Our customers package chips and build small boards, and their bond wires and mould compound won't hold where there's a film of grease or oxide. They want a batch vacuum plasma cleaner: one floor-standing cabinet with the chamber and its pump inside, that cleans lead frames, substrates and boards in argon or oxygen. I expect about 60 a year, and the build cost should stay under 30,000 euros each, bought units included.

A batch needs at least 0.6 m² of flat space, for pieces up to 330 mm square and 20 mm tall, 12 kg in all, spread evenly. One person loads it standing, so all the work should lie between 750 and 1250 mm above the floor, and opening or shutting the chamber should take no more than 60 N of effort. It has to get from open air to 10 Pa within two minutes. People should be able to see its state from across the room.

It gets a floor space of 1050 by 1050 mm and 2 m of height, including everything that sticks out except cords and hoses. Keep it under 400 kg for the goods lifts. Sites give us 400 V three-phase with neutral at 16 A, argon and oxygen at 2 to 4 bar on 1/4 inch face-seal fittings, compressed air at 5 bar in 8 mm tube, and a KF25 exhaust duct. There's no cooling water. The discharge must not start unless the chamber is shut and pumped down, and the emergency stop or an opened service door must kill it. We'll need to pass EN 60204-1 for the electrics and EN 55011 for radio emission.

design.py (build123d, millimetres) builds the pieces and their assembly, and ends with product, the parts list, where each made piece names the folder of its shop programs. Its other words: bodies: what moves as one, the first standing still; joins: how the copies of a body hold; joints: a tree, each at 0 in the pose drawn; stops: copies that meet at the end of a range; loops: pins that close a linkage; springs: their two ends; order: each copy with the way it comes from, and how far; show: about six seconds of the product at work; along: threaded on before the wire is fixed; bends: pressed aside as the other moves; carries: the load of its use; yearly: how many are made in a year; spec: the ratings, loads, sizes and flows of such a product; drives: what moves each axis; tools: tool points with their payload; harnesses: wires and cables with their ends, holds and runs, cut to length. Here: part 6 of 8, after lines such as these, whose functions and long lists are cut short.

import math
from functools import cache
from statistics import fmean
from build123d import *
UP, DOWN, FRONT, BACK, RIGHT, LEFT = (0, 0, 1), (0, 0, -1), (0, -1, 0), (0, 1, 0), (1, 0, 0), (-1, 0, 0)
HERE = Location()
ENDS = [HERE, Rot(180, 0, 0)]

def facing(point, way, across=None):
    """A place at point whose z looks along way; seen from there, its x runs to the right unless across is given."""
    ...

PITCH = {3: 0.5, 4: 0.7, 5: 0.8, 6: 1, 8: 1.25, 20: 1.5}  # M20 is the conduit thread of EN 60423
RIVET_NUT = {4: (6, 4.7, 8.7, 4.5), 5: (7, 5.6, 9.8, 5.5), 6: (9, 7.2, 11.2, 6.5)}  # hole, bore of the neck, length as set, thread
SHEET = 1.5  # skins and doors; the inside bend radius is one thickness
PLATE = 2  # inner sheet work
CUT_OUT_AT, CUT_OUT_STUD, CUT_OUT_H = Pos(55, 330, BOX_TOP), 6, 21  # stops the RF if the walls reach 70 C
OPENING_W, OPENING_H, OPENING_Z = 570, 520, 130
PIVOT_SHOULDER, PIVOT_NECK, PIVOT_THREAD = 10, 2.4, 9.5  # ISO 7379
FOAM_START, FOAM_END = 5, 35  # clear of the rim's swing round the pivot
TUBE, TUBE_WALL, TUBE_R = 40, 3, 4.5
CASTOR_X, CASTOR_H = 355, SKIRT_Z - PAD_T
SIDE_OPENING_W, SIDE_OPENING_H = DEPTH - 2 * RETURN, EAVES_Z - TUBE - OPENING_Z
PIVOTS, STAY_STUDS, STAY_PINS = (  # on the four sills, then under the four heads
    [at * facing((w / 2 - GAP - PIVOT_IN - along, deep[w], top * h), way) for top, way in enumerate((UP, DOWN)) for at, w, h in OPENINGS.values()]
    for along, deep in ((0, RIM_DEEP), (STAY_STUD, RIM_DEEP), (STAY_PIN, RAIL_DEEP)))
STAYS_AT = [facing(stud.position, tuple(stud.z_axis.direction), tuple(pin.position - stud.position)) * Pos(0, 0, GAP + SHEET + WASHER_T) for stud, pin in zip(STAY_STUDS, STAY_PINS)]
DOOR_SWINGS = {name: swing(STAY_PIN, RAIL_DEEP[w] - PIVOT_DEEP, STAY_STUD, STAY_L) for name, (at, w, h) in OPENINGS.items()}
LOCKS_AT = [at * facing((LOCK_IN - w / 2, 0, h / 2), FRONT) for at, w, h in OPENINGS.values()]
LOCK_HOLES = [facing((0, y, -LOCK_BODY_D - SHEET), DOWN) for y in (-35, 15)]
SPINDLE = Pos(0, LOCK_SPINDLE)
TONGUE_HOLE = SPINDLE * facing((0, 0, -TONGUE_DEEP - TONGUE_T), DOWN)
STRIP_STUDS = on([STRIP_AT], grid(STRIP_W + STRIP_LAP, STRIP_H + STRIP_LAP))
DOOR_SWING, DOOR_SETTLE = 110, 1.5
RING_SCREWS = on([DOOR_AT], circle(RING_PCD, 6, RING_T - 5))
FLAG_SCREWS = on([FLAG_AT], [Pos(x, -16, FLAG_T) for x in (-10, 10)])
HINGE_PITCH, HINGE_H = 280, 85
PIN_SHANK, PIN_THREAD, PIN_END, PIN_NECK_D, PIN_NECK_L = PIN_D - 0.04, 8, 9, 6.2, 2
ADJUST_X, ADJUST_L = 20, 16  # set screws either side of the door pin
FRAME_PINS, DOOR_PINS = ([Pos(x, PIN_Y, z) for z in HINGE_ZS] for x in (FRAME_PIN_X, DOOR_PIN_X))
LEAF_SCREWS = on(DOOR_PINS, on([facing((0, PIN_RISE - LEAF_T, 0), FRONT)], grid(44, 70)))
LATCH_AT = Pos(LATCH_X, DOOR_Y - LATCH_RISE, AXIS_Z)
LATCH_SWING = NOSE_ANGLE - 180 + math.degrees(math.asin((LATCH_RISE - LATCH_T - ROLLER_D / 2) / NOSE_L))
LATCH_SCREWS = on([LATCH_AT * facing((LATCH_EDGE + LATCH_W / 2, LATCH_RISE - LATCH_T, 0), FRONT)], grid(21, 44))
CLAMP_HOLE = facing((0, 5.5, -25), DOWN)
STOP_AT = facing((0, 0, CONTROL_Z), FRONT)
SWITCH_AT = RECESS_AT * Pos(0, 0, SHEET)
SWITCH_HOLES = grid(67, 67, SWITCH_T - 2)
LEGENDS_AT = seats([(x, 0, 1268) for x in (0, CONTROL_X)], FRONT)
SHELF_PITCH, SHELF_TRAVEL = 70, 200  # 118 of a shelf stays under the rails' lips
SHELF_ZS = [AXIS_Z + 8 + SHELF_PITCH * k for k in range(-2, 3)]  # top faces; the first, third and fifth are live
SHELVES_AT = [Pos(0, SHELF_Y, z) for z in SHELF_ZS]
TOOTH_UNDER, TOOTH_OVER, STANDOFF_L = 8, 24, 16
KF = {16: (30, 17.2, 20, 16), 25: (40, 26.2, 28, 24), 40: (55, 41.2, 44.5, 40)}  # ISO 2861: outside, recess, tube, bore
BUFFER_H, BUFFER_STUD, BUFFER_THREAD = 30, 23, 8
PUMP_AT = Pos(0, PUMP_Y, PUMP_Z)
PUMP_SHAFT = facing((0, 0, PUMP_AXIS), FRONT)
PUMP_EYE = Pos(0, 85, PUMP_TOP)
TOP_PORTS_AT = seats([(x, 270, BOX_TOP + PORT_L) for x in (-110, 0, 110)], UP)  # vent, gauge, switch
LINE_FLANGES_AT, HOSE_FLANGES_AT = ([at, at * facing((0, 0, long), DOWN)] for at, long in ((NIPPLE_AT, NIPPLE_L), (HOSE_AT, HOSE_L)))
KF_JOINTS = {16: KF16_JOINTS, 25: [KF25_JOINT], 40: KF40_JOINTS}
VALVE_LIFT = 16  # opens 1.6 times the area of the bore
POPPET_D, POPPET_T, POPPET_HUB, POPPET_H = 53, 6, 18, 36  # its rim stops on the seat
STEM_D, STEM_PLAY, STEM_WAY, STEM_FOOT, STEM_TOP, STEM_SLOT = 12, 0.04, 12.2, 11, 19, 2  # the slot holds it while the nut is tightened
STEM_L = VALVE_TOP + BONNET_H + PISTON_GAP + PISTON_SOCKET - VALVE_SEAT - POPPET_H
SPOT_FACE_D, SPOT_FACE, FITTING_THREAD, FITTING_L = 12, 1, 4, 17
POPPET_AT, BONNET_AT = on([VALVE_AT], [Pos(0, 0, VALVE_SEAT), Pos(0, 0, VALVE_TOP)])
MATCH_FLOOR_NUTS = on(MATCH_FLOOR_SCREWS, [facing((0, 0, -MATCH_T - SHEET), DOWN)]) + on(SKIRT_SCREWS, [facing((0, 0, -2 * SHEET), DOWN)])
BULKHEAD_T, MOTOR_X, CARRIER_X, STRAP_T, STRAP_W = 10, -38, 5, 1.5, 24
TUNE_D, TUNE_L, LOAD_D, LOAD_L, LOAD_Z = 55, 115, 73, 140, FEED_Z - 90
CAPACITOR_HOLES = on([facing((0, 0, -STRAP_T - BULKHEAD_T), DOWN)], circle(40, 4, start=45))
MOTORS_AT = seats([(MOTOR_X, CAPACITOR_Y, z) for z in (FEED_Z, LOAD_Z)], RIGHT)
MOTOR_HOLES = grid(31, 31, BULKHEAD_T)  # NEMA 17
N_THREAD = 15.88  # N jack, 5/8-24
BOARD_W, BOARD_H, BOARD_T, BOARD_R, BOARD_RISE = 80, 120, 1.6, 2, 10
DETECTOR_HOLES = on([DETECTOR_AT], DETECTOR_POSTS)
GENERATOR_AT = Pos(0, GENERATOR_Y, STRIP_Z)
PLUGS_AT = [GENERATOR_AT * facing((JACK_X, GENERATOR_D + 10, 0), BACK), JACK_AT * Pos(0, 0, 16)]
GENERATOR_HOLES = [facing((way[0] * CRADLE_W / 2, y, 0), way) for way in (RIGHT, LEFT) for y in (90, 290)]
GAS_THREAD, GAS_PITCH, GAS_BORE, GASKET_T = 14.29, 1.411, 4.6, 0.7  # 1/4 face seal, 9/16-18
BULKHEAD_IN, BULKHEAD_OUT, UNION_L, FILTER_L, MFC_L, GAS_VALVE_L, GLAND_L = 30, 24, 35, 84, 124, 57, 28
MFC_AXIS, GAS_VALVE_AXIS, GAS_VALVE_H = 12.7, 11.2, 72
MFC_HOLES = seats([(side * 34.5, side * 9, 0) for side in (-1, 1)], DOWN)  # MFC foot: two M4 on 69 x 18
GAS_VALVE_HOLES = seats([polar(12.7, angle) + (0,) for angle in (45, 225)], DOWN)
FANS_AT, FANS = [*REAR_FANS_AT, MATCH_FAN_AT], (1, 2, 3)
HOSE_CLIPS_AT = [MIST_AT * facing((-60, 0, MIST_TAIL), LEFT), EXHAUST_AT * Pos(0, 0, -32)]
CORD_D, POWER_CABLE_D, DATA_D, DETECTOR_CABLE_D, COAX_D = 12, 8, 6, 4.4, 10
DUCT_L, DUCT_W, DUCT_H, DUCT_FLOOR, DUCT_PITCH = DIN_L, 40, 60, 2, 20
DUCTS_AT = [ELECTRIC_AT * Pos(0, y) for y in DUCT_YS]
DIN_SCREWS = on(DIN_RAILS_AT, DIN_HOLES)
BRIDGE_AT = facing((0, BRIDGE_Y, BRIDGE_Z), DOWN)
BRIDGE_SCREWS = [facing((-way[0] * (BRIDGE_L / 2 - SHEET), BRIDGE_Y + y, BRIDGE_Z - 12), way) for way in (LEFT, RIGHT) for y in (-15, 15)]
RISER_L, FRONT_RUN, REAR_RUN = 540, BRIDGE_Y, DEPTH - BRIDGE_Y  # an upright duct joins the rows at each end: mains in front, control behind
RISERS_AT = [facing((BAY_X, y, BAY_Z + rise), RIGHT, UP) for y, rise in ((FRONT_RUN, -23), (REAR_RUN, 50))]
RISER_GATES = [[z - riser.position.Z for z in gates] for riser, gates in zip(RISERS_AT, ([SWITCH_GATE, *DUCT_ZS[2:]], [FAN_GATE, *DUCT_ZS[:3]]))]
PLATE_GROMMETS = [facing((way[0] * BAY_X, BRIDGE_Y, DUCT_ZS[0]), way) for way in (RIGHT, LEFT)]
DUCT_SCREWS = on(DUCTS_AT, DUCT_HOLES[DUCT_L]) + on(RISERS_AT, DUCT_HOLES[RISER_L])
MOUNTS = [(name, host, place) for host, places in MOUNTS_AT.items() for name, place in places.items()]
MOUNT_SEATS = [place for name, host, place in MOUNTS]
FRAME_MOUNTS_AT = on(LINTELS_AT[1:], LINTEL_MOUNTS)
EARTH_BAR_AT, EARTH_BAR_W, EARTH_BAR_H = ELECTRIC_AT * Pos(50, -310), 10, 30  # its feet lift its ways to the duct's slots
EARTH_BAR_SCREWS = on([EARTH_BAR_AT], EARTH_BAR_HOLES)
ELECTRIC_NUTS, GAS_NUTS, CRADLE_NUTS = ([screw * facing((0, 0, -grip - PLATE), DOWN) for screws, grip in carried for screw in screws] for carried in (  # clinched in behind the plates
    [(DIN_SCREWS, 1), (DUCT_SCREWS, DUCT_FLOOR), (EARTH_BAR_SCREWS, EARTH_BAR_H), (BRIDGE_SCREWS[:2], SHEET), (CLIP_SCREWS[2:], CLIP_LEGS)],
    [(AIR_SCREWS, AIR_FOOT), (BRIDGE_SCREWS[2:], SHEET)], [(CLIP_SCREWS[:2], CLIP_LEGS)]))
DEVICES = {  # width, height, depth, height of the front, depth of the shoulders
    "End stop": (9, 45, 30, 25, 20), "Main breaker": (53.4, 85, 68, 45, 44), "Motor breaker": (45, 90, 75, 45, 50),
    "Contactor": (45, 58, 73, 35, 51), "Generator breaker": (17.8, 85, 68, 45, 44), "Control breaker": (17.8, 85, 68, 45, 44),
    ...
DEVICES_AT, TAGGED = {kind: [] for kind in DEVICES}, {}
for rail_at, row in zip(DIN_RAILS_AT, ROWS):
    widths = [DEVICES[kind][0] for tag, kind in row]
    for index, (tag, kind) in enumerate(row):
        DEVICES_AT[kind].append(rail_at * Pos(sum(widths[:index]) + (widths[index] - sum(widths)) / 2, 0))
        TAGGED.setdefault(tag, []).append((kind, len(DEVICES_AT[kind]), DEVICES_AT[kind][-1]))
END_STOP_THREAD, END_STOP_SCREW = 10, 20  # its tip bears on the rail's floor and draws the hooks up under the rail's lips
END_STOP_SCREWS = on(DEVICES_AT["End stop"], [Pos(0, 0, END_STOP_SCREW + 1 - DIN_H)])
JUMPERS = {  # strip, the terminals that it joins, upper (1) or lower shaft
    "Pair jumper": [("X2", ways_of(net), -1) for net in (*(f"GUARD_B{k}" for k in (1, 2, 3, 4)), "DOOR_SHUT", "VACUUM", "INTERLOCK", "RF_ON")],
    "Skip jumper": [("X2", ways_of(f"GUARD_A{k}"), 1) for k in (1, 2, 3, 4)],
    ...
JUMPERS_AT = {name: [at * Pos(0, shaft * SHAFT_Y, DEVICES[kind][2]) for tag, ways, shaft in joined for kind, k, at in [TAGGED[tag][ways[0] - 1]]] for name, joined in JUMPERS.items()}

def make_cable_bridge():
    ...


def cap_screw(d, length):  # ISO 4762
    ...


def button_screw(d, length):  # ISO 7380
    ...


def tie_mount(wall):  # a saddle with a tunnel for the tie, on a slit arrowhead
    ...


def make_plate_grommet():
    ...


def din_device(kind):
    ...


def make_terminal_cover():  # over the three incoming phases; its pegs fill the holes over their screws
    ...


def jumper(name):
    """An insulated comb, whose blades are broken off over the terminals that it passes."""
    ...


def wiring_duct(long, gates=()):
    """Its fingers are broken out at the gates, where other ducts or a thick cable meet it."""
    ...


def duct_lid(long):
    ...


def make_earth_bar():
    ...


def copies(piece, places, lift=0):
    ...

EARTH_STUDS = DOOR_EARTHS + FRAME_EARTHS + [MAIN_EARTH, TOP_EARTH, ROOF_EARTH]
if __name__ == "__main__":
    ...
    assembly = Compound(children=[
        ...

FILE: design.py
        *copies(button_screw(4, 6), DIN_SCREWS),  # DIN rail screw
        *copies(wiring_duct(DUCT_L), DUCTS_AT),  # Wiring duct
        RISERS_AT[0] * wiring_duct(RISER_L, RISER_GATES[0]),  # Front riser duct-1
        RISERS_AT[1] * wiring_duct(RISER_L, RISER_GATES[1]),  # Rear riser duct-1
        *copies(button_screw(4, 6), DUCT_SCREWS),  # Duct screw
        *copies(duct_lid(DUCT_L), DUCTS_AT),  # Duct lid
        *copies(duct_lid(RISER_L), RISERS_AT),  # Riser lid
        *copies(tie_mount(PLATE), MOUNT_SEATS),  # Tie mount
        *copies(tie_mount(TUBE_WALL), FRAME_MOUNTS_AT),  # Frame tie mount
        *copies(make_plate_grommet(), PLATE_GROMMETS),  # Plate grommet
        BRIDGE_AT * make_cable_bridge(),  # Cable bridge-1
        *copies(button_screw(4, 6), BRIDGE_SCREWS),  # Bridge screw
        EARTH_BAR_AT * make_earth_bar(),  # Earth terminal bar-1
        *copies(cap_screw(4, 35), EARTH_BAR_SCREWS),  # Earth bar screw
        *copies(din_device("End stop"), DEVICES_AT["End stop"]),  # End stop
        *copies(cap_screw(3, END_STOP_SCREW), END_STOP_SCREWS),  # End stop screw
        *copies(din_device("Main breaker"), DEVICES_AT["Main breaker"]),  # Main breaker
        *copies(din_device("Motor breaker"), DEVICES_AT["Motor breaker"]),  # Motor breaker
        *copies(din_device("Contactor"), DEVICES_AT["Contactor"]),  # Contactor
        *copies(din_device("Generator breaker"), DEVICES_AT["Generator breaker"]),  # Generator breaker
        *copies(din_device("Control breaker"), DEVICES_AT["Control breaker"]),  # Control breaker
        *copies(din_device("Power supply"), DEVICES_AT["Power supply"]),  # Power supply
        *copies(din_device("Safety relay"), DEVICES_AT["Safety relay"]),  # Safety relay
        *copies(din_device("Controller"), DEVICES_AT["Controller"]),  # Controller
        *copies(din_device("Analogue module"), DEVICES_AT["Analogue module"]),  # Analogue module
        *copies(din_device("Terminal"), DEVICES_AT["Terminal"]),  # Terminal
        DEVICES_AT["Terminal"][1] * make_terminal_cover(),  # Terminal cover-1
        *copies(din_device("Neutral terminal"), DEVICES_AT["Neutral terminal"]),  # Neutral terminal
        *copies(din_device("Earth terminal"), DEVICES_AT["Earth terminal"]),  # Earth terminal
        *copies(din_device("Signal terminal"), DEVICES_AT["Signal terminal"]),  # Signal terminal
        *copies(din_device("Screen terminal"), DEVICES_AT["Screen terminal"]),  # Screen terminal
        *copies(din_device("Fuse terminal"), DEVICES_AT["Fuse terminal"]),  # Fuse terminal
        *copies(jumper("Pair jumper"), JUMPERS_AT["Pair jumper"]),  # Pair jumper
        *copies(jumper("Skip jumper"), JUMPERS_AT["Skip jumper"]),  # Skip jumper
        *copies(jumper("Return jumper"), JUMPERS_AT["Return jumper"]),  # Return jumper
        *copies(jumper("Long supply jumper"), JUMPERS_AT["Long supply jumper"]),  # Long supply jumper
        *copies(jumper("Short supply jumper"), JUMPERS_AT["Short supply jumper"]),  # Short supply jumper
        *copies(jumper("Feed jumper"), JUMPERS_AT["Feed jumper"]),  # Feed jumper
        *copies(jumper("Neutral jumper"), JUMPERS_AT["Neutral jumper"]),  # Neutral jumper
    ])


# ---------------------------------------------------------------- product
GREY, BLACK_STEEL = "#c6c6ca paint", "blackened steel"
GLOW = "#d83cf0 glass"
S235, DC01, AL_PLATE, AL_SHEET = "mild steel S235", "steel DC01", "aluminium 6061-T6", "aluminium 5052-H32"


def made(material, finish, *names, **more):
    return {name: {"folder": name.lower().replace(" ", "_"), "material": material, "finish": finish, **more} for name in names}


def standard(what, *names, **more):
    return {name: {"bought": what, **more} for name in names}


def unit(what, material, finish, grams, *threads, **more):
    return {"bought": what, "material": material, "finish": finish, "grams": grams, **({"threads": sum(threads, [])} if threads else {}), **more}


def xyz(place, x=0, y=0, z=0):
    return [round(v, 3) for v in (place * Pos(x, y, z)).position]


def heading(place, way=UP):
    return [round(v, 4) for v in (place * Pos(*way)).position - place.position]


def male(d, pitch, start, end, places=(HERE,)):
    return [{"male": True, "d": d, "pitch": pitch, "from": xyz(place, z=start), "to": xyz(place, z=end)} for place in places]


def female(d, pitch, start, end, places=(HERE,)):
    return [{**thread, "male": False} for thread in male(d, pitch, start, end, places)]


def gas_threads(length, axis):
    return male(GAS_THREAD, GAS_PITCH, length / 2 - 4.8, length / 2 - 14, [facing((0, 0, axis), way) for way in (RIGHT, LEFT)])


def named(name, *numbers):
    return [f"{name}-{k}" for k in numbers]


def every(name, places):
    return named(name, *range(1, len(places) + 1))


def one(*names):
    return [f"{name}-1" for name in names]


A2, A4 = {"material": "stainless steel 304", "finish": "stainless"}, {"material": "stainless steel 316", "finish": "stainless"}
CASTOR = "levelling castor, 50 mm wheel, M12 stem, 250 kg"
LOCK = "flush cabinet lock 31 x 120 with turning handle"
PANEL = "touch panel 6 inch, cut-out 164 x 116, 24 V 6 W"
STOP = "emergency stop button 22 mm, 36 mm head, key release, 2 NC"
SWITCH = "main switch 3-pole 32 A 400 V, plate 86 x 86, lockable"
TOWER = "signal tower 45 mm, three colours, LED 24 V 4 W, M12 connector"
FAN = "fan with brushless motor, 120 x 38, 24 V 6 W, 180 m3/h, two 2.8 tabs"
PUMP = "two-stage rotary vane pump 40 m3/h, KF40, motor 400 V 1100 W with S-coded M12 connector, inert oil"
TUNE, LOAD = (f"variable vacuum capacitor, flange mounted, ten turns, {rating}" for rating in ("500 pF 8 kV", "1500 pF 5 kV"))
STEPPER = "hybrid stepper motor, NEMA 17 flange, 40 long, 1.7 A, 0.42 N m"
STUD = unit("weld stud M5 x 12, ISO 13918 PT, steel 4.8, copper plated", S235, "copper plated steel", 2, male(5, 0.8, 2, 12))

PIECES = {
    **made(S235, GREY, "Post", "Bottom cross rail", "Top cross rail", "Lintel", "Bottom side rail", "Middle side rail", "Top side rail",
           "Chamber bearer", "Bearer sleeve", "Pipe bearer", "Pump bearer", "Door sill", "Door head", "Pivot boss", "Castor pad", "Door stiffener"),
    **made(DC01, GREY, "Floor", "Drip tray", "Front skin", "Rear skin", "Switch recess", "Door strike", "Roof", "Lower door", "Side door", "Rear door"),
    **made("galvanised steel DX51D", "zinc steel", "Generator cradle", "Gas plate", "Electric plate", "Cable bridge", "Door stay"),
    **made("acrylic", "#0b0b0c plastic", "Dark window"),
    **made("acrylic", "white plastic", "Legend plate"),
    **made(AL_PLATE, "aluminium", "Chamber flange", "Chamber bottom", "Chamber ceiling", "Chamber right wall", "Chamber left wall", "Chamber back",
           "Pump port", "RF port", "Gauge port", "Live bus bar", "Earth bus bar", "Shelf stop", "Manifold block", "Match base", "Motor plate", "Cover pillar", "Pipe saddle", "Pipe cap"),
    **made(AL_SHEET, "aluminium", "Shelf", "Match floor", "Match cover", "Jack bracket", "Valve shim"),
    **made(AL_PLATE, "#c6c6ca anodised", "Chamber door"),
    **made(AL_PLATE, "black anodised", "Viewport ring"),
    **made("PTFE", "white plastic", "Shelf rail", "Window cushion"),
    **made("beryllium copper", "nickel", "Shelf contact", flexible=True),
    **made("borosilicate glass 3.3", GLOW, "Window"),
    **made("steel C45", BLACK_STEEL, "Sensor flag", "Fixed leaf", "Door leaf", "Hinge link", "Latch base", "Latch lever", "Latch keeper"),
    **made("stainless steel 17-4PH", "stainless", "Hinge pin", threads=male(PIN_THREAD, PITCH[PIN_THREAD], HINGE_H / 2 + PIN_NECK_L, HINGE_H / 2 + PIN_END, ENDS)),
    **made("phosphor bronze", "bronze", "Latch roller"),
    **made("stainless steel 316L", "stainless", "Gas manifold", "Gas flange", "Argon pipe", "Oxygen pipe"),
    **made("stainless steel 304", "stainless", "Feedthrough flange"),
    **made("stainless steel 304L", "stainless", "Line flange", "Line tube", "Hose flange"),
    **made("stainless steel 316L", "stainless", "Line bellows", "Valve bellows", "Valve bonnet"),
    **made("stainless steel 316L", "stainless", "Valve poppet", threads=female(PIN_THREAD, PITCH[PIN_THREAD], POPPET_H, POPPET_H - STEM_FOOT - 2)),
    **made("stainless steel 303", "stainless", "Valve stem", threads=male(PIN_THREAD, PITCH[PIN_THREAD], -PIN_NECK_L, -STEM_FOOT)
           + male(PIN_THREAD, PITCH[PIN_THREAD], STEM_L + PIN_NECK_L, STEM_L + STEM_TOP)),
    **made(AL_PLATE, "aluminium", "Valve body", "Valve port", "Seal retainer", "Valve piston"),
    **made(AL_PLATE, "black anodised", "Valve cylinder"),
    **made("spring steel", BLACK_STEEL, "Valve spring"),
    **made("nickel alloy Kovar", "nickel", "Feedthrough collar"),
    **made("ceramic Al2O3", "white ceramic", "Feedthrough insulator"),
    **made("copper OFHC", "copper", "Feedthrough rod"),
    **made("copper", "copper", "Match coil", "Coil lug", "Earth strap", "Input strap", "Output strap"),
    **made("G10 laminate", "#b9c79a plastic", "Capacitor carrier"),
    **made("PEEK", "#b8a88a plastic", "Coupling"),
    **made("FR4", "green plastic", "Match board", "Detector board"),
    **made("copper winding", "copper", "Pickup winding"),
    **made("PTFE", "white plastic", "Pickup sleeve"),
    **made("copper OFHC", "copper", "Feedthrough cap"),

    # The vented screws are bought with a bore along the axis, which their standard's name and their shape leave out
    **standard("ISO7380 M4x6", "Foot screw", "DIN rail screw", "Duct screw", "Bridge screw", "Clip screw"),
    **standard("ISO7380 M4x8", "Lock screw", "Flow controller screw", "Air unit screw", "Skirt screw"),
    **standard("ISO7380 M4x8", "Shelf stop screw", **A4),
    **standard("ISO4762 M4x50", "Fan screw"),
    **standard("ISO7380 M4x20", "Main switch screw", **A2),
    **standard("ISO7380 M5x10", "Tongue screw", "Rod screw", "Cover screw", "Generator screw", "Gas valve screw", **A2),
    **standard("ISO7380 M5x12", "Roof screw", "Cradle screw", "Plate screw", **A2),
    **standard("ISO7380 M6x10", "Strap screw", **A2),
    **standard("ISO4762 M3x6", "Board screw"),
    **standard("ISO4762 M3x14", "Stepper screw"),
    **standard("ISO4762 M3x20", "End stop screw"),
    **standard("ISO4762 M4x8", "Bond screw", **A2),
    **standard("ISO4762 M4x8", "Vented contact screw", **A4),
    **standard("ISO4762 M4x20", "Capacitor screw", **A2),
    **standard("ISO4762 M4x25", "Panel clamp screw"),
    **standard("ISO4762 M4x30", "Door switch screw"),
    **standard("ISO4762 M4x35", "Earth bar screw"),
    **standard("ISO4762 M4x35", "Bonnet screw", **A2),
    **standard("ISO4762 M5x16", "Vented live bus screw", "Vented retainer screw", "Latch screw", **A4),
    **standard("ISO4762 M5x20", "Vented rail screw", "Vented feed screw", "Vented earth bus screw", "Viewport screw", "Gas flange screw", **A4),
    **standard("ISO4762 M5x25", "Vented block screw", **A4),
    **standard("ISO4762 M6x16", "Match base screw", **A2),
    **standard("ISO4762 M6x30", "Keeper screw", **A2),
    **standard("ISO4762 M6x100", "Saddle screw"),
    **standard("ISO4762 M8x20", "Door leaf screw", **A2),
    **standard("ISO4762 M8x25", "Fixed leaf screw", "Pump bolt", **A2),
    **standard("ISO4762 M8x55", "Chamber bolt", **A2),
    **standard("ISO10642 M5x16", "Flag screw", "Bulkhead screw", **A2),
    **standard("STANDOFF M3x10", "Detector standoff"),
    **standard("CLINCH M4", "Clinch nut", "Electric plate nut", "Gas plate nut", "Cradle nut"),
    **standard("ISO10642 M4x10", "Base screw", **A2),
    **standard("ISO4026 M4x8", "Coupling screw"),
    **standard("ISO10511 M4", "Fan nut"),
    **standard("ISO7040 M5", "Earth nut", "Window nut", "Stay nut"),
    **standard("ISO7040 M8", "Piston nut", "Buffer nut"),
    **standard("ISO7040 M12", "Castor nut"),
    **standard("STUD M5x12", "Stay stud"),
    **standard("NYLON M5", "Stay washer"),
    **standard("DIN137 M6", "Latch wave washer"),
    **standard("DIN1587 M8", "Hinge nut", **A2),
    **standard("ISO7089 M5", "Earth washer", "Window washer"),
    **standard("ISO7089 M8", "Chamber washer", "Pump washer"),
    **standard("ORING 115x3.5", "Window seal", material="rubber FKM"),
    **standard("ORING 30x2.5", "Gas flange seal", material="rubber FKM"),
    **standard("ORING 42x3", "Poppet seal", material="rubber FKM"),
    **standard("ORING 65x2.5", "Bonnet seal", material="rubber FKM"),
    **standard("ORING 12x2", "Stem seal", material="rubber NBR"),
    **standard("ORING 58x3", "Cylinder seal", material="rubber NBR"),
    "Earth stud": STUD, "Window stud": STUD,
    "Eye bolt": unit("eye bolt DIN580 M8, 140 kg, steel C15E, zinc-plated", "forged steel C15E", "zinc steel", 47, male(8, 1.25, -13, 0)),
    "Link set screw": unit("self-locking set screw M6 x 16 with nylon patch, DIN 913 and DIN 267-28", "steel", BLACK_STEEL, 2.5, male(6, 1, 0, -ADJUST_L)),
    "Earth tag": unit("uninsulated cable lug 5-6, angled 90 degrees, tinned", "copper", "tin", 2),
    "Bond tag": unit("uninsulated cable lug DIN 46234, 4-6, tinned", "copper", "tin", 2),
    "Bent bond tag": unit("uninsulated cable lug 4-2.5, angled 90 degrees, tinned", "copper", "tin", 1),
    "Bond washer": unit("serrated lock washer DIN 6798 A 4.3", "stainless steel 304", "stainless", 0.2),  # drawn without its teeth
    **{f"{door} door seal": unit(f"self-adhesive EPDM foam strip, D section 6 x 4.5, {wide - FOAM_START - FOAM_END} long", "foam", "black rubber", 5)
       for door, wide in (("Face", OPENING_W), ("Side", SIDE_OPENING_W))},
    **{name: unit(f"rubber-lined steel P-clip {d} mm, 12 wide, M4, DIN 3016", "steel and EPDM", "black rubber", grams) for name, d, grams in (("Cable clip", POWER_CABLE_D, 5), ("Cord clip", CORD_D, 7))},
    "Exhaust hose": unit("oil-resistant hose 19 x 3, NBR, 425 long", "rubber NBR", "black rubber", 110),
    "Hose clip": unit("worm-drive hose clip 20 to 32, band 9, DIN 3017", "stainless steel 304", "stainless", 14),
    "Lever pin": unit("coiled spring pin 6 x 30, ISO 8750", "spring steel", BLACK_STEEL, 4.2),
    "Roller pin": unit("coiled spring pin 4 x 14, ISO 8750", "spring steel", BLACK_STEEL, 0.9),
    **dict.fromkeys(("Pivot screw", "Stay pin"), unit("shoulder screw 6 x 10, M5, ISO 7379, 12.9", "alloy steel 12.9", BLACK_STEEL, 5.9, male(5, 0.8, -PIVOT_NECK, -PIVOT_THREAD))),
    **{f"M{d} rivet nut": unit(f"blind rivet nut M{d}, small countersunk head, sheet 0.5-3, steel", "zinc steel", "zinc steel", grams, female(d, PITCH[d], thread - long, -long), set=True)
       for (d, (hole, neck, long, thread)), grams in zip(RIVET_NUT.items(), (1.1, 1.6, 3.4))},
    "Pivot washer": unit("PTFE washer 6.2 x 12 x 3", "PTFE", "white plastic", 0.5),
    "Hinge bush": unit("flanged composite bush 10 x 12 x 12, flange 18", "steel with bronze and PTFE lining", "stainless", 4),
    "Thrust washer": unit("thrust washer 10 x 18 x 2, hardened", "stainless steel 420", "stainless", 3),
    "RF screen": unit("woven stainless RF screening mesh, disc 130, 80% open", "stainless steel 304", GLOW, 4),
    "Door seal": unit("O-ring 550 x 6, FKM 70", "rubber FKM", "black rubber", 91),

    "Castor housing": unit(CASTOR, "aluminium", "#ecebe6 paint", 520, male(12, 1.75, CASTOR_H, CASTOR_H + 25)),
    "Castor wheel": unit(CASTOR, "PA6", "black plastic", 55),
    "Castor foot": unit(CASTOR, "steel and hard NBR", "black plastic", 110),
    "Castor adjuster": unit(CASTOR, "PA6", "#8c1016 plastic", 15),
    "Castor sleeve": unit(CASTOR, "PA6", "black plastic", 10),
    "Lock housing": unit(LOCK, "zinc", "black paint", 150, female(4, 0.7, -SHEET, -10, LOCK_HOLES)),
    "Lock handle": unit(LOCK, "zinc", "black paint", 80, female(5, 0.8, -0.3, -12, [TONGUE_HOLE])),
    "Lock tongue": unit("cam tongue 52 for a cabinet lock, square 8", "steel", "zinc steel", 24),
    "Lock button": unit(LOCK, "zinc", "chrome", 20),
    "Lock clamp": unit("fixing bracket of the cabinet lock", "steel", "zinc steel", 40),
    "Door switch": unit("door interlock switch with plunger, 6 mm overtravel, 2 contacts, 24 V, M8 connector", "PA6", "red plastic", 30),
    "Touch panel": unit(PANEL, "PC-ABS V0", "#e6e6e6 plastic", 480),
    "Screen mask": unit(PANEL, "PC", "#18181a plastic", 10),
    "Screen": unit(PANEL, "glass", "#4c4c4e plastic", 40),
    "Panel clamp": unit("mounting clip for the touch panel, tapped M4", "PA6-GF30", "black plastic", 2, female(4, 0.7, -5, -15, [CLAMP_HOLE])),
    "Stop shroud": unit("guard ring for a 22 mm stop button", "PA6", "#ffae00 plastic", 22),
    "Stop button body": unit(STOP, "PA6", "black plastic", 14, male(22, 1.5, -13, 0)),
    "Stop button head": unit(STOP, "PA6", "#e81c0c plastic", 12),
    "Stop button lock": unit(STOP, "brass", "chrome", 2.4),
    "Stop button nut": unit("panel nut M22 x 1.5", "PA6", "grey plastic", 4, female(22, 1.5, 0, 6)),
    "Stop button contacts": unit("clip-on contact block, 2 NC, 240 V 3 A", "PA6", "grey plastic", 28),
    "Main switch plate": unit(SWITCH, "PA6", "#1b1b1d plastic", 50),
    "Main switch knob": unit(SWITCH, "PA6", "#141416 plastic", 30),
    "Main switch body": unit("switch-disconnector block 3-pole 32 A 400 V", "PA6 V0", "grey plastic", 170, female(4, 0.7, -9.5, -22, SWITCH_HOLES)),
    "Switch cover": unit("line terminal cover for the main switch, pressed in, freed with a screwdriver", "PC V0", "yellow plastic", 2),
    "Tower stem": unit(TOWER, "aluminium", "#e9e7e4 paint", 160, male(20, 1.5, -14, 0)),
    "Tower lamp": unit(TOWER, "PC", "#f3efea plastic", 110),
    "Tower cap": unit(TOWER, "ABS", "white plastic", 10),
    "Door sensor": unit("inductive sensor M12, non-flush, 4 mm, PNP 24 V", "brass", "nickel", 28, male(12, 1, -40, 15)),
    "Sensor nut": unit("thin nut M12 x 1", "brass", "nickel", 4, female(12, 1, 0, 4)),
    "Conduit elbow": unit("conduit elbow gland M20 for corrugated conduit of 12 bore", "PA6", "#1d1d1f plastic", 22, male(20, 1.5, -11, 0)),
    "Mains gland": unit("cable gland M20, 8 to 13", "PA6", "black plastic", 12, male(20, 1.5, -10, 0)),
    "Bay gland": unit("cable gland M20, 5 to 9", "PA6", "black plastic", 12, male(20, 1.5, -10, 0)),
    "Gland nut": unit("lock nut M20 x 1.5", "PA6", "black plastic", 2, female(20, 1.5, 0, 5)),
    "Screen gland": unit("EMC cable gland M12 x 1.5, cable 3 to 6.5 mm", "brass", "nickel", 15, male(12, 1.5, -6, 0)),
    "Screen gland nut": unit("lock nut M12 x 1.5", "brass", "nickel", 1.5, female(12, 1.5, 0, 2.8)),
    "Fan frame": unit(FAN, "PBT-GF30 V0", "black plastic", 210),
    "Fan rotor": unit(FAN, "PBT-GF30 V0", "black plastic", 70),
    "Fan guard": unit("wire finger guard 120", "steel", "chrome", 42),
    "Ceramic standoff": unit("steatite standoff insulator 14 x 16, M5 stud and insert", "ceramic steatite", "white ceramic", 9,
                             male(5, 0.8, 0, -8), female(5, 0.8, STANDOFF_L, STANDOFF_L - 7)),

    "Pump buffer": unit("buffer mount 40 x 30 M8, stud 23 mm and tapped hole", "steel and CR", "black plastic", 87,
                        male(8, 1.25, 0, -BUFFER_STUD), female(8, 1.25, BUFFER_H, BUFFER_H - BUFFER_THREAD)),
    "Pump lock washer": unit("spring lock washer M8, DIN 127 B, 8.1 x 14.8 x 2", "zinc steel", "zinc steel", 1.6),  # drawn without its split
    "Vacuum pump": unit(PUMP, "aluminium and cast iron", "grey paint", 42000, female(8, 1.25, 0, -16, [PUMP_EYE])),
    "Pump motor": unit(PUMP, "aluminium and steel", "dark grey paint", 22300),
    "Pump rotor": unit(PUMP, "steel", "steel", 5000),
    "Mist filter": unit("oil mist filter KF40, 40 m3/h, 19 mm hose tail", "aluminium", "blue paint", 900),
    "Exhaust outlet": unit("bulkhead adaptor KF25 to 19 mm hose", "aluminium", "aluminium", 70, male(30, 1.5, 0, -12)),
    "Exhaust nut": unit("lock nut M30 x 1.5", "brass", "nickel", 20, female(30, 1.5, 0, 6)),
    "Stem bush": unit("flanged composite bush 12 x 14 x 12, flange 20", "steel with bronze and PTFE lining", "stainless", 5),
    "Air fitting": unit("push-in fitting M5, 4 mm tube, straight, 10 bar", "brass", "nickel", 6, male(5, 0.8, 0, -FITTING_THREAD)),
    "Air elbow": unit("push-in elbow M5, 4 mm tube, swivelling, 10 bar", "brass and PBT", "black plastic", 5.2, male(5, 0.8, 0, -FITTING_THREAD)),
    "Breather": unit("sintered bronze breather M5", "brass", "bronze", 3, male(5, 0.8, 0, -FITTING_THREAD)),
    **{f"KF{size} ring": unit(f"KF{size} centring ring with a 5 mm FKM O-ring", "stainless steel 304", "stainless", 0.15 * size) for size in KF},
    **{f"KF{size} seal": unit(f"KF{size} centring ring with a 5 mm FKM O-ring", "rubber FKM", "black rubber", 0.15 * size) for size in KF},
    **{f"KF{size} clamp": unit(f"hinged clamp KF{size} with swing bolt", "aluminium", "aluminium", grams) for size, grams in zip(KF, (22, 26, 33))},
    **{f"KF{size} clamp bolt": unit(f"hinged clamp KF{size} with swing bolt", "steel", "zinc steel", 14) for size in KF},
    "Vent valve": unit("solenoid vent valve KF16 with sintered filter, 24 V 8 W", "stainless steel 304", "stainless", 380),
    "Pirani gauge": unit("vacuum gauge KF16, Pirani, 24 V 1 W", "stainless steel 304", "grey paint", 107),
    "Vacuum switch": unit("vacuum pressure switch KF16, 20 mbar, 24 V", "stainless steel 304", "blue paint", 190),

    "Tune capacitor": unit(TUNE, "copper and ceramic", "silver", 760, female(6, 1, TUNE_L, TUNE_L - 10), female(4, 0.7, -11.5, -22, CAPACITOR_HOLES)),
    "Tune capacitor shaft": unit(TUNE, "stainless steel 304", "stainless", 14),
    "Load capacitor": unit(LOAD, "copper and ceramic", "silver", 1600, female(6, 1, LOAD_L, LOAD_L - 10), female(4, 0.7, -11.5, -22, CAPACITOR_HOLES)),
    "Load capacitor shaft": unit(LOAD, "stainless steel 304", "stainless", 14),
    "Stepper motor": unit(STEPPER, "steel and aluminium", "black paint", 272, female(3, 0.5, -BULKHEAD_T, -BULKHEAD_T - 4.5, MOTOR_HOLES)),
    "Stepper shaft": unit(STEPPER, "steel", "steel", 8),
    "Thermal cutout": unit("bimetal thermal cut-out, opens at 70 C, M4 stud, 24 V", "brass and phenolic", "black plastic", 10, male(4, 0.7, 0, -CUT_OUT_STUD)),
    "Board standoff": unit("hexagon standoff M3 x 10, male and female", "brass", "nickel", 2, male(3, 0.5, -BOARD_RISE, -BOARD_RISE - 5), female(3, 0.5, 0, -6)),
    "Pickup core": unit("ferrite ring core 12.7 x 7.1 x 4.9, permeability 125", "ferrite NiZn", "dark grey plastic", 2),
    "RF jack": unit("N bulkhead jack 50 ohm, solder pin", "brass", "nickel", 30, male(N_THREAD, 1.058, 0, 24)),
    "RF plug": unit("N plug 50 ohm, crimped on 10 mm coaxial cable", "brass", "nickel", 38, female(N_THREAD, 1.058, 0, 8)),
    "Jack nut": unit("panel nut 5/8-24", "brass", "nickel", 3, female(N_THREAD, 1.058, 0, 3)),
    "RF generator": unit("RF generator 13.56 MHz 1000 W out, 230 V 1600 W, 19 inch 2U, air cooled", "steel and electronics", "#2a2c30 paint", 14000,
                         female(5, 0.8, -PLATE, -12, GENERATOR_HOLES), male(N_THREAD, 1.058, 0, 8, [GENERATOR_AT.inverse() * PLUGS_AT[0]])),

    "Gas inlet": unit("bulkhead union 1/4 face seal, male", "stainless steel 316L", "stainless", 60,
                      male(GAS_THREAD, GAS_PITCH, 4.8 - BULKHEAD_IN, 0), male(GAS_THREAD, GAS_PITCH, BULKHEAD_OUT - 4.8, BULKHEAD_OUT - 15.7)),
    "Gas inlet nut": unit("bulkhead nut 9/16-18", "stainless steel 316", "stainless", 5, female(GAS_THREAD, GAS_PITCH, 0, 4)),
    "Gas union": unit("swivel union 1/4 face seal, two female nuts and gaskets", "stainless steel 316L", "stainless", 70,
                      female(GAS_THREAD, GAS_PITCH, UNION_L / 2 + 12, UNION_L / 2 + 1, ENDS)),
    "Gas gland": unit("face seal gland, nut and gasket 1/4, for 6 mm tube, 28 long", "stainless steel 316L", "stainless", 34, female(GAS_THREAD, GAS_PITCH, -12, -1)),
    "Gas filter": unit("sintered gas filter, 84 long, male 1/4 face seal ends", "stainless steel 316L", "stainless", 111,
                       male(GAS_THREAD, GAS_PITCH, FILTER_L / 2 - 4.8, FILTER_L / 2 - 14, ENDS)),
    "Flow controller": unit("mass flow controller 1/4 face seal, 0.5 slm, 38 wide, 24 V 4 W", "stainless steel 316L", "light grey paint", 880,
                            gas_threads(MFC_L, MFC_AXIS), female(4, 0.7, 0, -7, MFC_HOLES)),
    "Gas valve": unit("gas diaphragm valve 1/4 face seal, air to open", "stainless steel 316L", "stainless", 230,
                      gas_threads(GAS_VALVE_L, GAS_VALVE_AXIS), female(5, 0.8, 0, -7.5, GAS_VALVE_HOLES), female(5, 0.8, GAS_VALVE_H, GAS_VALVE_H - 6)),
    "Air inlet": unit("push-in bulkhead fitting 8 mm", "brass", "nickel", 25, male(16, 1, 0, -22)),
    "Air inlet nut": unit("lock nut M16 x 1", "brass", "nickel", 5, female(16, 1, 0, 5)),
    "Air regulator": unit("air filter-regulator G1/4 with gauge and bracket", "aluminium", "light grey paint", 300),
    "Pilot valves": unit("manifold of three solenoid valves 3/2, 24 V 3 W each, closed at rest", "aluminium", "aluminium", 520),

    "DIN rail": unit("top-hat rail 35 x 7.5, 310 long", "steel", "zinc steel", 105),
    "Wiring duct": unit("slotted wiring duct 40 x 60, 310 long", "PVC", "grey plastic", 100),
    "Duct lid": unit("snap-on lid for a 40 mm wiring duct, 310 long", "PVC", "grey plastic", 36),
    **dict.fromkeys(("Front riser duct", "Rear riser duct"), unit("slotted wiring duct 40 x 60, 540 long", "PVC", "grey plastic", 170)),
    "Riser lid": unit("snap-on lid for a 40 mm wiring duct, 540 long", "PVC", "grey plastic", 65),
    **{name: unit(f"push-in cable tie mount for a 6.5 hole, walls to {wall} mm", "PA6", "black plastic", 1.5) for name, wall in (("Tie mount", PLATE), ("Frame tie mount", TUBE_WALL))},
    "Plate grommet": unit("rubber grommet for a 40 mm hole, 40 x 32, 2 mm panel", "rubber", "black rubber", 6.9, flexible=True),
    "Earth terminal bar": unit("earth terminal bar on two feet, 9 ways", "brass", "brass", 110),
    "End stop": unit("rail end stop, aluminium, tapped M3", "aluminium", "aluminium", 24, female(3, 0.5, END_STOP_THREAD, 0)),
    "Main breaker": unit("circuit breaker 3-pole C16 400 V, terminals for two wires", "PA6-GF30 V0", "white plastic", 330),
    "Motor breaker": unit("motor breaker 3-pole 2.5 to 4 A 400 V", "PA6-GF30 V0", "light grey plastic", 280),
    "Contactor": unit("mini contactor, 3 poles and 1 NC, 400 V 9 A, coil 24 V DC", "PA6-GF30 V0", "dark grey plastic", 200),
    "Generator breaker": unit("circuit breaker 1-pole C10 230 V", "PA6-GF30 V0", "white plastic", 110),
    "Control breaker": unit("circuit breaker 1-pole C4 230 V", "PA6-GF30 V0", "white plastic", 110),
    "Power supply": unit("power supply for top-hat rail, 230 V in, 24 V 5 A out", "aluminium", "aluminium", 432),
    "Safety relay": unit("safety relay 24 V, two channels", "PA6-GF30 V0", "yellow plastic", 180),
    "Controller": unit("PLC CPU, 14 in, 10 out in two groups, 110 wide, 24 V", "PC V0", "light grey plastic", 415),
    "Analogue module": unit("PLC analogue module, 4 in, 2 out, 45 wide, 24 V", "PC V0", "light grey plastic", 180),

    "Terminal": unit("feed-through terminal block 2.5 mm2, 5.2 wide", "PA6-GF30 V0", "light grey plastic", 7),
    "Terminal cover": unit("warning cover for three 5.2 wide terminal blocks, pressed in, freed with a screwdriver", "PC V0", "yellow plastic", 5),
    "Neutral terminal": unit("feed-through terminal block 2.5 mm2, 5.2 wide, blue", "PA6-GF30 V0", "blue plastic", 7),
    "Earth terminal": unit("earth terminal block 2.5 mm2, 5.2 wide, bonded to the rail", "PA6-GF30 V0", "#8fbf26 plastic", 10),
    "Signal terminal": unit("push-in terminal block 1.5 mm2, 3.5 wide", "PA6-GF30 V0", "light grey plastic", 4),
    "Screen terminal": unit("push-in earth terminal block 1.5 mm2, 3.5 wide, bonded to the rail", "PA6-GF30 V0", "#8fbf26 plastic", 5),
    "Fuse terminal": unit("fuse terminal block 4 mm2, 6.2 wide, with a 5 x 20 link F 2.5 A", "PA6-GF30 V0", "black plastic", 15),
    **{name: unit(f"plug-in jumper for terminal blocks, {DEVICES[TAGGED[tag][0][0]][0]} pitch, cut to {ways[-1] - ways[0] + 1} ways", "copper and PA6", "red plastic", round(0.25 * (ways[-1] - ways[0] + 1), 1))
       for name, ((tag, ways, shaft), *others) in JUMPERS.items()},
}

# Each cabinet door: its piece, and the number of its lock, earth stud, lower pivot and lower stay; the upper ones count four on.
CABINET_DOORS = {"lower": ("Lower door-1", 1), "right": ("Side door-1", 2), "left": ("Side door-2", 3), "rear": ("Rear door-1", 4)}
DOOR_POSTS = {"lower": 5, "left": 6, "rear": 7, "right": 8}  # the stud on the frame that each door is earthed to
DOOR_LEDGES = {"lower": "Door strike-1", "right": "Front skin-1", "left": "Rear skin-1", "rear": "Door strike-2"}
STAYS = {k + upper: name for upper in (0, 4) for name, (door, k) in CABINET_DOORS.items()}
STIFFENERS = {"lower": [], **{name: named("Door stiffener", k) for k, name in enumerate(("right", "left", "rear"), 1)}}
BOSS_TUBES = [f"{tube}-{k}" for sides in (("Door sill", "Door head"), ("Bottom side rail", "Top side rail")) for face, side in zip(("Bottom cross rail", "Lintel"), sides)
              for tube, k in ((face, 1), (side, 1), (side, 2), (face, 2))]
RIVET_NUT_TUBES = {
    4: named("Lintel", 1, 1) + named("Top side rail", 1, 1, 2, 2) + named("Lintel", 2, 2),
    5: named("Middle side rail", 1, 1, 2, 2) + named("Top side rail", 1, 1, 2, 2) + named("Chamber bearer", 1, 2, 1, 2)
    + [tube for k in (1, 2) for tube in named("Top side rail", k, k, k) + named("Top cross rail", k)],
    6: named("Pipe bearer", 1, 1),
}
WINDOW_PARTS = ["Dark window-1", *every("Window stud", STRIP_STUDS), *every("Window washer", STRIP_STUDS), *every("Window nut", STRIP_STUDS)]
CAPACITORS = {"tune": ("Tune capacitor", 1), "load": ("Load capacitor", 2)}
SHELVES = range(1, len(SHELF_ZS) + 1)
DUCTS, RISERS = every("Wiring duct", DUCTS_AT), one("Front riser duct", "Rear riser duct")


def pair_of(*owners):
    """The numbers of the two copies that each owner has."""
    return [2 * owner - k for owner in owners for k in (1, 0)]


def link_parts(k):
    return named("Hinge link", k) + named("Link set screw", *pair_of(k)) + named("Hinge bush", *pair_of(k, k + 2)) + named("Thrust washer", *pair_of(k, k + 2))


def pin_parts(*pins):
    return named("Hinge pin", *pins) + named("Hinge nut", *pair_of(*pins))


DOOR_SEALS = {name: named(f"{kind} door seal", *pair_of(k)) for kind, doors in (("Face", ("lower", "rear")), ("Side", ("right", "left"))) for k, name in enumerate(doors, 1)}
BODIES = {
    "frame": ["Post-1"],  # the castors swivel, roll and level as sold, and the pump rides on its buffers; here they stand still
    "lower link": link_parts(1),
    "upper link": link_parts(2),
    "chamber door": one("Chamber door", "Door seal", "Window seal", "Window", "Window cushion", "RF screen", "Viewport ring", "Sensor flag", "Bond screw", "Bond washer", "Bent bond tag",
                        "Conduit elbow", "Latch base", "Lever pin") + every("Viewport screw", RING_SCREWS) + every("Flag screw", FLAG_SCREWS)
    + every("Door leaf", DOOR_PINS) + every("Door leaf screw", LEAF_SCREWS) + every("Latch screw", LATCH_SCREWS) + every("Latch wave washer", ENDS) + pin_parts(3, 4),
    "latch lever": one("Latch lever", "Latch roller", "Roller pin"),  # the roller turns freely on its pin
    **{f"shelf {k}": named("Shelf", k) + named("Shelf stop", *pair_of(k)) + named("Shelf stop screw", *pair_of(k)) for k in SHELVES},
    **{f"{name} door": [door, *(f"{part}-{k}" for part in ("Lock housing", "Lock button", "Lock clamp", "Earth stud", "Earth tag", "Earth washer", "Earth nut")),
                        *named("Lock screw", *pair_of(k)), *DOOR_SEALS[name], *STIFFENERS[name], *WINDOW_PARTS * (name == "lower"),
                        *named("Stay stud", k, k + 4), *named("Stay washer", *pair_of(k, k + 4)), *named("Stay nut", k, k + 4)] for name, (door, k) in CABINET_DOORS.items()},
    **{f"stay {k}": named("Door stay", k) for k in STAYS},
    **{f"{name} handle": [f"Lock handle-{k}", f"Lock tongue-{k}", f"Tongue screw-{k}"] for name, (door, k) in CABINET_DOORS.items()},
    "stop button": one("Stop button head", "Stop button lock"),
    "switch knob": one("Main switch knob"),
    "poppet": one("Valve poppet", "Poppet seal", "Seal retainer", "Vented retainer screw", "Valve stem", "Valve piston", "Piston nut") + ["Stem seal-2", "Cylinder seal-2"],
    "pump rotor": one("Pump rotor"),
    **{f"{name} shaft": [f"{part} shaft-1", f"Stepper shaft-{k}", f"Coupling-{k}", *named("Coupling screw", *pair_of(k))] for name, (part, k) in CAPACITORS.items()},
    **{f"fan rotor {k}": named("Fan rotor", k) for k in FANS},
}

VACUUM_LINE = [("Pump port-1", "Line flange-1"), ("Line flange-2", "Valve port-1"), ("Valve body-1", "Hose flange-2"), ("Hose flange-1", "Vacuum pump-1"), ("Vacuum pump-1", "Mist filter-1")]
KF_PAIRS = {16: list(zip(every("Gauge port", TOP_PORTS_AT), one("Vent valve", "Pirani gauge", "Vacuum switch"))),
            25: [one("RF port", "Feedthrough flange")], 40: VACUUM_LINE}

JOINS = [
    *[[f"{rail}-{k}", f"Post-{post}", "weld"] for rail in ("Bottom cross rail", "Top cross rail", "Lintel") for k, post in ((1, 1), (1, 2), (2, 3), (2, 4))],
    *[[f"{rail} side rail-{k}", f"Post-{post}", "weld"] for rail in ("Bottom", "Middle", "Top") for k, post in ((1, 2), (1, 3), (2, 4), (2, 1))],
    *[[bearer, rail, "weld"] for bearer in ("Chamber bearer-1", "Chamber bearer-2", "Pipe bearer-1") for rail in named("Middle side rail", 1, 2)],
    *[[sleeve, f"Chamber bearer-{k}", "weld"] for k in (1, 2) for sleeve in named("Bearer sleeve", k, k + 2)],  # at both ends, ground flush
    *[[bearer, rail, "weld"] for bearer in named("Pump bearer", 1, 2) for rail in named("Bottom side rail", 1, 2)],
    *[[f"Door {edge}-{k}", f"{rail} side rail-{k}", "weld"] for k in (1, 2) for edge, rail in (("sill", "Bottom"), ("head", "Top"))],
    *[[f"Pivot boss-{k}", host, "weld"] for k, host in enumerate(BOSS_TUBES, 1)],  # held in line by a jig, ground flush
    *[[f"M{d} rivet nut-{k}", host, "crimp"] for d, hosts in RIVET_NUT_TUBES.items() for k, host in enumerate(hosts, 1)],  # set after coating
    *[[f"Castor pad-{k}", piece, "weld"] for k in (1, 2, 3, 4) for piece in (f"Post-{k}", f"Bottom cross rail-{(k + 1) // 2}", f"Bottom side rail-{1 if k in (2, 3) else 2}")],
    *[["Floor-1", rail, "weld"] for rail in named("Bottom side rail", 1, 2)],
    *[[f"{face} skin-1", piece, "weld"] for k, face in enumerate(("Front", "Rear"), 1)  # stitched from inside; the cabinet is coated afterwards
      for piece in (*named("Post", *pair_of(k)), f"Bottom cross rail-{k}", f"Top cross rail-{k}", f"Lintel-{k}", f"Door strike-{k}")],
    ["Switch recess-1", "Front skin-1", "weld"],
    *[[f"Earth stud-{k}", f"Post-{post}", "weld"] for k, post in ((5, 2), (6, 1), (7, 4), (8, 3), (9, 3), (10, 2))],
    ["Earth stud-11", "Roof-1", "weld"],
    *[[glass, "Touch panel-1", "glue"] for glass in one("Screen", "Screen mask")],  # bonded in by the panel's maker
    *[[half, flange, "clamp"] for size, pairs in KF_PAIRS.items() for k, pair in enumerate(pairs, 1) for flange in pair for half in named(f"KF{size} clamp", *pair_of(k))],
    *[[f"Earth stud-{k}", door, "weld"] for door, k in CABINET_DOORS.values()],
    *[[stud, "Lower door-1", "weld"] for stud in every("Window stud", STRIP_STUDS)],
    *[[stiffener, door, "weld"] for name, (door, k) in CABINET_DOORS.items() for stiffener in STIFFENERS[name]],  # stitched
    *[[f"Stay stud-{k}", CABINET_DOORS[name][0], "press"] for k, name in STAYS.items()],  # clinched: the sheet flows into an undercut
    *[[clinch_nut, plate, "press"] for plate, name, places in (("Electric plate-1", "Electric plate nut", ELECTRIC_NUTS), ("Gas plate-1", "Gas plate nut", GAS_NUTS),
                                                               ("Generator cradle-1", "Cradle nut", CRADLE_NUTS)) for clinch_nut in every(name, places)],  # likewise
    *[[strip, door, "glue"] for name, (door, k) in CABINET_DOORS.items() for strip in DOOR_SEALS[name]],
    *[[legend, "Front skin-1", "glue"] for legend in every("Legend plate", LEGENDS_AT)],
    ["Stop button contacts-1", "Stop button body-1", "clamp"],  # the block latches on by its own lever
    *[[f"Chamber {wall}-1", f"Chamber {end}-1", "weld"] for wall in ("bottom", "ceiling", "right wall", "left wall") for end in ("flange", "back")],  # TIG, from inside
    *[[f"Chamber {wall}-1", f"Chamber {side} wall-1", "weld"] for wall in ("bottom", "ceiling") for side in ("right", "left")],
    *[[stub, "Chamber back-1", "weld"] for stub in one("Pump port", "RF port")],
    *[[stub, "Chamber ceiling-1", "weld"] for stub in every("Gauge port", TOP_PORTS_AT)],
    *[[bush, f"Hinge link-{k}", "press"] for k in (1, 2) for bush in named("Hinge bush", *pair_of(k, k + 2))],
    *[[flange, "Line tube-1", "weld"] for flange in every("Line flange", LINE_FLANGES_AT)],  # orbital TIG, right through
    *[[flange, "Line bellows-1", "weld"] for flange in every("Hose flange", HOSE_FLANGES_AT)],  # micro-plasma, edge to edge
    ["Valve port-1", "Valve body-1", "weld"],  # TIG
    ["Valve bellows-1", "Valve bonnet-1", "weld"],  # micro-plasma; its other end is welded to the poppet, and stands under springs
    ["Stem bush-1", "Valve bonnet-1", "press"],
    ["Lever pin-1", "Latch base-1", "press"],
    ["Roller pin-1", "Latch lever-1", "press"],
    *[[metal, "Feedthrough insulator-1", "braze"] for metal in one("Feedthrough collar", "Feedthrough cap")],
    ["Feedthrough rod-1", "Feedthrough cap-1", "braze"],
    ["Feedthrough collar-1", "Feedthrough flange-1", "weld"],  # TIG, on the vacuum side
    *[["Match coil-1", strap, "solder"] for strap in one("Coil lug", "Input strap")],
    *[["RF jack-1", piece, "solder"] for piece in one("Input strap", "Detector board")],
    *[[standoff, "Jack bracket-1", "press"] for standoff in every("Detector standoff", DETECTOR_HOLES)],
    *[[clinch_nut, "Match floor-1", "press"] for clinch_nut in every("Clinch nut", MATCH_FLOOR_NUTS)],  # clinched, as are the lines before and after
    *[[clinch_nut, "Earth strap-1", "press"] for clinch_nut in named("Clinch nut", 9, 10)],
    ["Pickup winding-1", "Detector board-1", "glue"],
    *[[pipe, end, "weld"] for k, pipe in enumerate(one("Argon pipe", "Oxygen pipe"), 1) for end in (f"Gas gland-{k}", "Gas flange-1")],  # orbital TIG
    *[[f"Duct lid-{k}", duct, "snap"] for k, duct in enumerate(DUCTS, 1)],
    *[[f"Riser lid-{k}", riser, "snap"] for k, riser in enumerate(RISERS, 1)],
    *[[f"Tie mount-{k}", host, "snap"] for k, (name, host, place) in enumerate(MOUNTS, 1)],
    *[[mount, "Lintel-2", "snap"] for mount in every("Frame tie mount", FRAME_MOUNTS_AT)],
    *[[f"{name}-{n}", "{}-{}".format(*TAGGED[tag][way - 1]), "press"] for name, joined in JUMPERS.items() for n, (tag, ways, shaft) in enumerate(joined, 1) for way in ways],
    *[["Terminal cover-1", terminal, "press"] for terminal in named("Terminal", 1, 2, 3)],
    ["Switch cover-1", "Main switch body-1", "press"],
    *[[clip, "Exhaust hose-1", "clamp"] for clip in every("Hose clip", HOSE_CLIPS_AT)],
]


def joint(name, kind, base, moves, place, travel=None, way=UP, **more):
    return {"name": name, "type": kind, "on": base, "moves": moves, "at": xyz(place), "axis": heading(place, way), **({"range": travel} if travel else {}), **more}


UNLATCHED, DOOR_OPEN = {"latch": LATCH_SWING}, {"latch": LATCH_SWING, "door": DOOR_SWING}
JOINTS = [
    joint("door", "hinge", "frame", "upper link", FRAME_PINS[1], [0, DOOR_SWING], after=UNLATCHED),
    joint("settle", "hinge", "upper link", "chamber door", DOOR_PINS[1], [-DOOR_SETTLE, DOOR_SETTLE], after={**UNLATCHED, "door": 45}),
    joint("lower hinge", "hinge", "frame", "lower link", FRAME_PINS[0]),
    joint("latch", "hinge", "chamber door", "latch lever", LATCH_AT, [0, LATCH_SWING], DOWN, holds_by=one("Latch wave washer", "Latch lever")),
    *[joint(f"shelf {k}", "slide", "frame", f"shelf {k}", SHELVES_AT[k - 1], [0, SHELF_TRAVEL], FRONT, after=DOOR_OPEN) for k in SHELVES],
    *[joint(f"{name} door", "hinge", "frame", f"{name} door", PIVOTS[k - 1], [0, DOOR_SWINGS[name]], after={f"{name} lock": 90}) for name, (door, k) in CABINET_DOORS.items()],
    *[joint(f"stay {k}", "hinge", f"{name} door", f"stay {k}", STAYS_AT[k - 1]) for k, name in STAYS.items()],  # its lock nut sets the drag of the nylon washers
    *[joint(f"{name} lock", "hinge", f"{name} door", f"{name} handle", LOCKS_AT[k - 1] * SPINDLE, [0, 90], holds_by=[f"Lock housing-{k}", f"Lock handle-{k}"])
      for name, (door, k) in CABINET_DOORS.items()],
    joint("stop button", "slide", "frame", "stop button", STOP_AT, [0, 5], DOWN),  # it latches in; the turn of the key that frees it is left out
    joint("main switch", "hinge", "frame", "switch knob", SWITCH_AT, [0, 90], DOWN),
    joint("isolation valve", "slide", "frame", "poppet", BONNET_AT, [0, VALVE_LIFT]),
    joint("pump", "hinge", "frame", "pump rotor", PUMP_AT * PUMP_SHAFT),
    *[joint(name, "hinge", "frame", f"{name} shaft", MOTORS_AT[k - 1], [-1800, 1800]) for name, (part, k) in CAPACITORS.items()],
    *[joint(f"fan {k}", "hinge", "frame", f"fan rotor {k}", FANS_AT[k - 1]) for k in FANS],
]

STOPS = [
    {"joint": "door", "at": 0, "between": one("Chamber door", "Chamber flange")},
    {"joint": "door", "at": DOOR_SWING, "between": ["Hinge link-2", "Fixed leaf-2"]},
    {"joint": "settle", "at": DOOR_SETTLE, "between": ["Door leaf-2", "Link set screw-3"]},
    {"joint": "settle", "at": -DOOR_SETTLE, "between": ["Door leaf-2", "Link set screw-4"]},
    {"joint": "latch", "at": 0, "between": one("Latch lever", "Latch base")},
    {"joint": "latch", "at": LATCH_SWING, "between": one("Latch roller", "Latch base")},
    *[{"joint": f"shelf {k}", "at": 0, "between": [f"Shelf-{k}", "Live bus bar-1" if k % 2 else "Earth bus bar-1"]} for k in SHELVES],
    *[{"joint": f"shelf {k}", "at": SHELF_TRAVEL, "between": [f"Shelf stop-{2 * k - 1}", f"Shelf rail-{k}"]} for k in SHELVES],
    *[{"joint": f"{name} door", "at": at, "between": between} for name, (door, k) in CABINET_DOORS.items()
      for at, between in ((0, [door, DOOR_LEDGES[name]]), (DOOR_SWINGS[name], [f"Door stay-{k}", f"Stay pin-{k}"]))],
    {"joint": "isolation valve", "at": 0, "between": one("Valve poppet", "Valve body")},
    {"joint": "isolation valve", "at": VALVE_LIFT, "between": one("Valve piston", "Valve cylinder")},
]


def put(names, way=None, travel=30, *further, **more):
    """A step of assembly; further are more moves on the way out."""
    step = {"put": [names] if isinstance(names, str) else names, **more}
    if further:
        return {**step, "path": [[travel * v for v in way], *further]}
    return {**step, "from": list(way), "travel": travel} if way else step


def fasten(name, places, travel=30, numbers=None, then=()):
    """Steps that bring copies in along their seats' axes."""
    ways = {}
    for k in numbers or range(1, len(places) + 1):
        ways.setdefault(tuple(v + 0.0 for v in heading(places[k - 1])), []).append(f"{name}-{k}")
    return [put(names, way, travel, *then) for way, names in ways.items()]


def group(name, *steps):
    return {"group": name, "steps": list(steps)}


def kf_ring(size, k, way):
    return put([f"KF{size} ring-{k}", f"KF{size} seal-{k}"], way, 10)


def kf_shut(size, k, *then, apart=28, bolt_then=()):
    """The clamp closes from both sides, and its bolt swings in."""
    at = KF_JOINTS[size][k - 1]
    return [*[put(half, heading(at, way), apart, *then) for half, way in zip(named(f"KF{size} clamp", *pair_of(k)), (BACK, FRONT))],
            put(f"KF{size} clamp bolt-{k}", heading(at, RIGHT), 15, *bolt_then)]


def on_studs(kind, places, numbers):
    return fasten(f"{kind} washer", places, 15, numbers) + fasten(f"{kind} nut", places, 15, numbers)


def earth_lead(k, *then):
    """A lead's tag goes on a stud of the frame, under washer and nut."""
    return [put(f"Earth {part}-{k}", heading(EARTH_STUDS[k - 1]), 20, *then) for part in ("tag", "washer", "nut")]
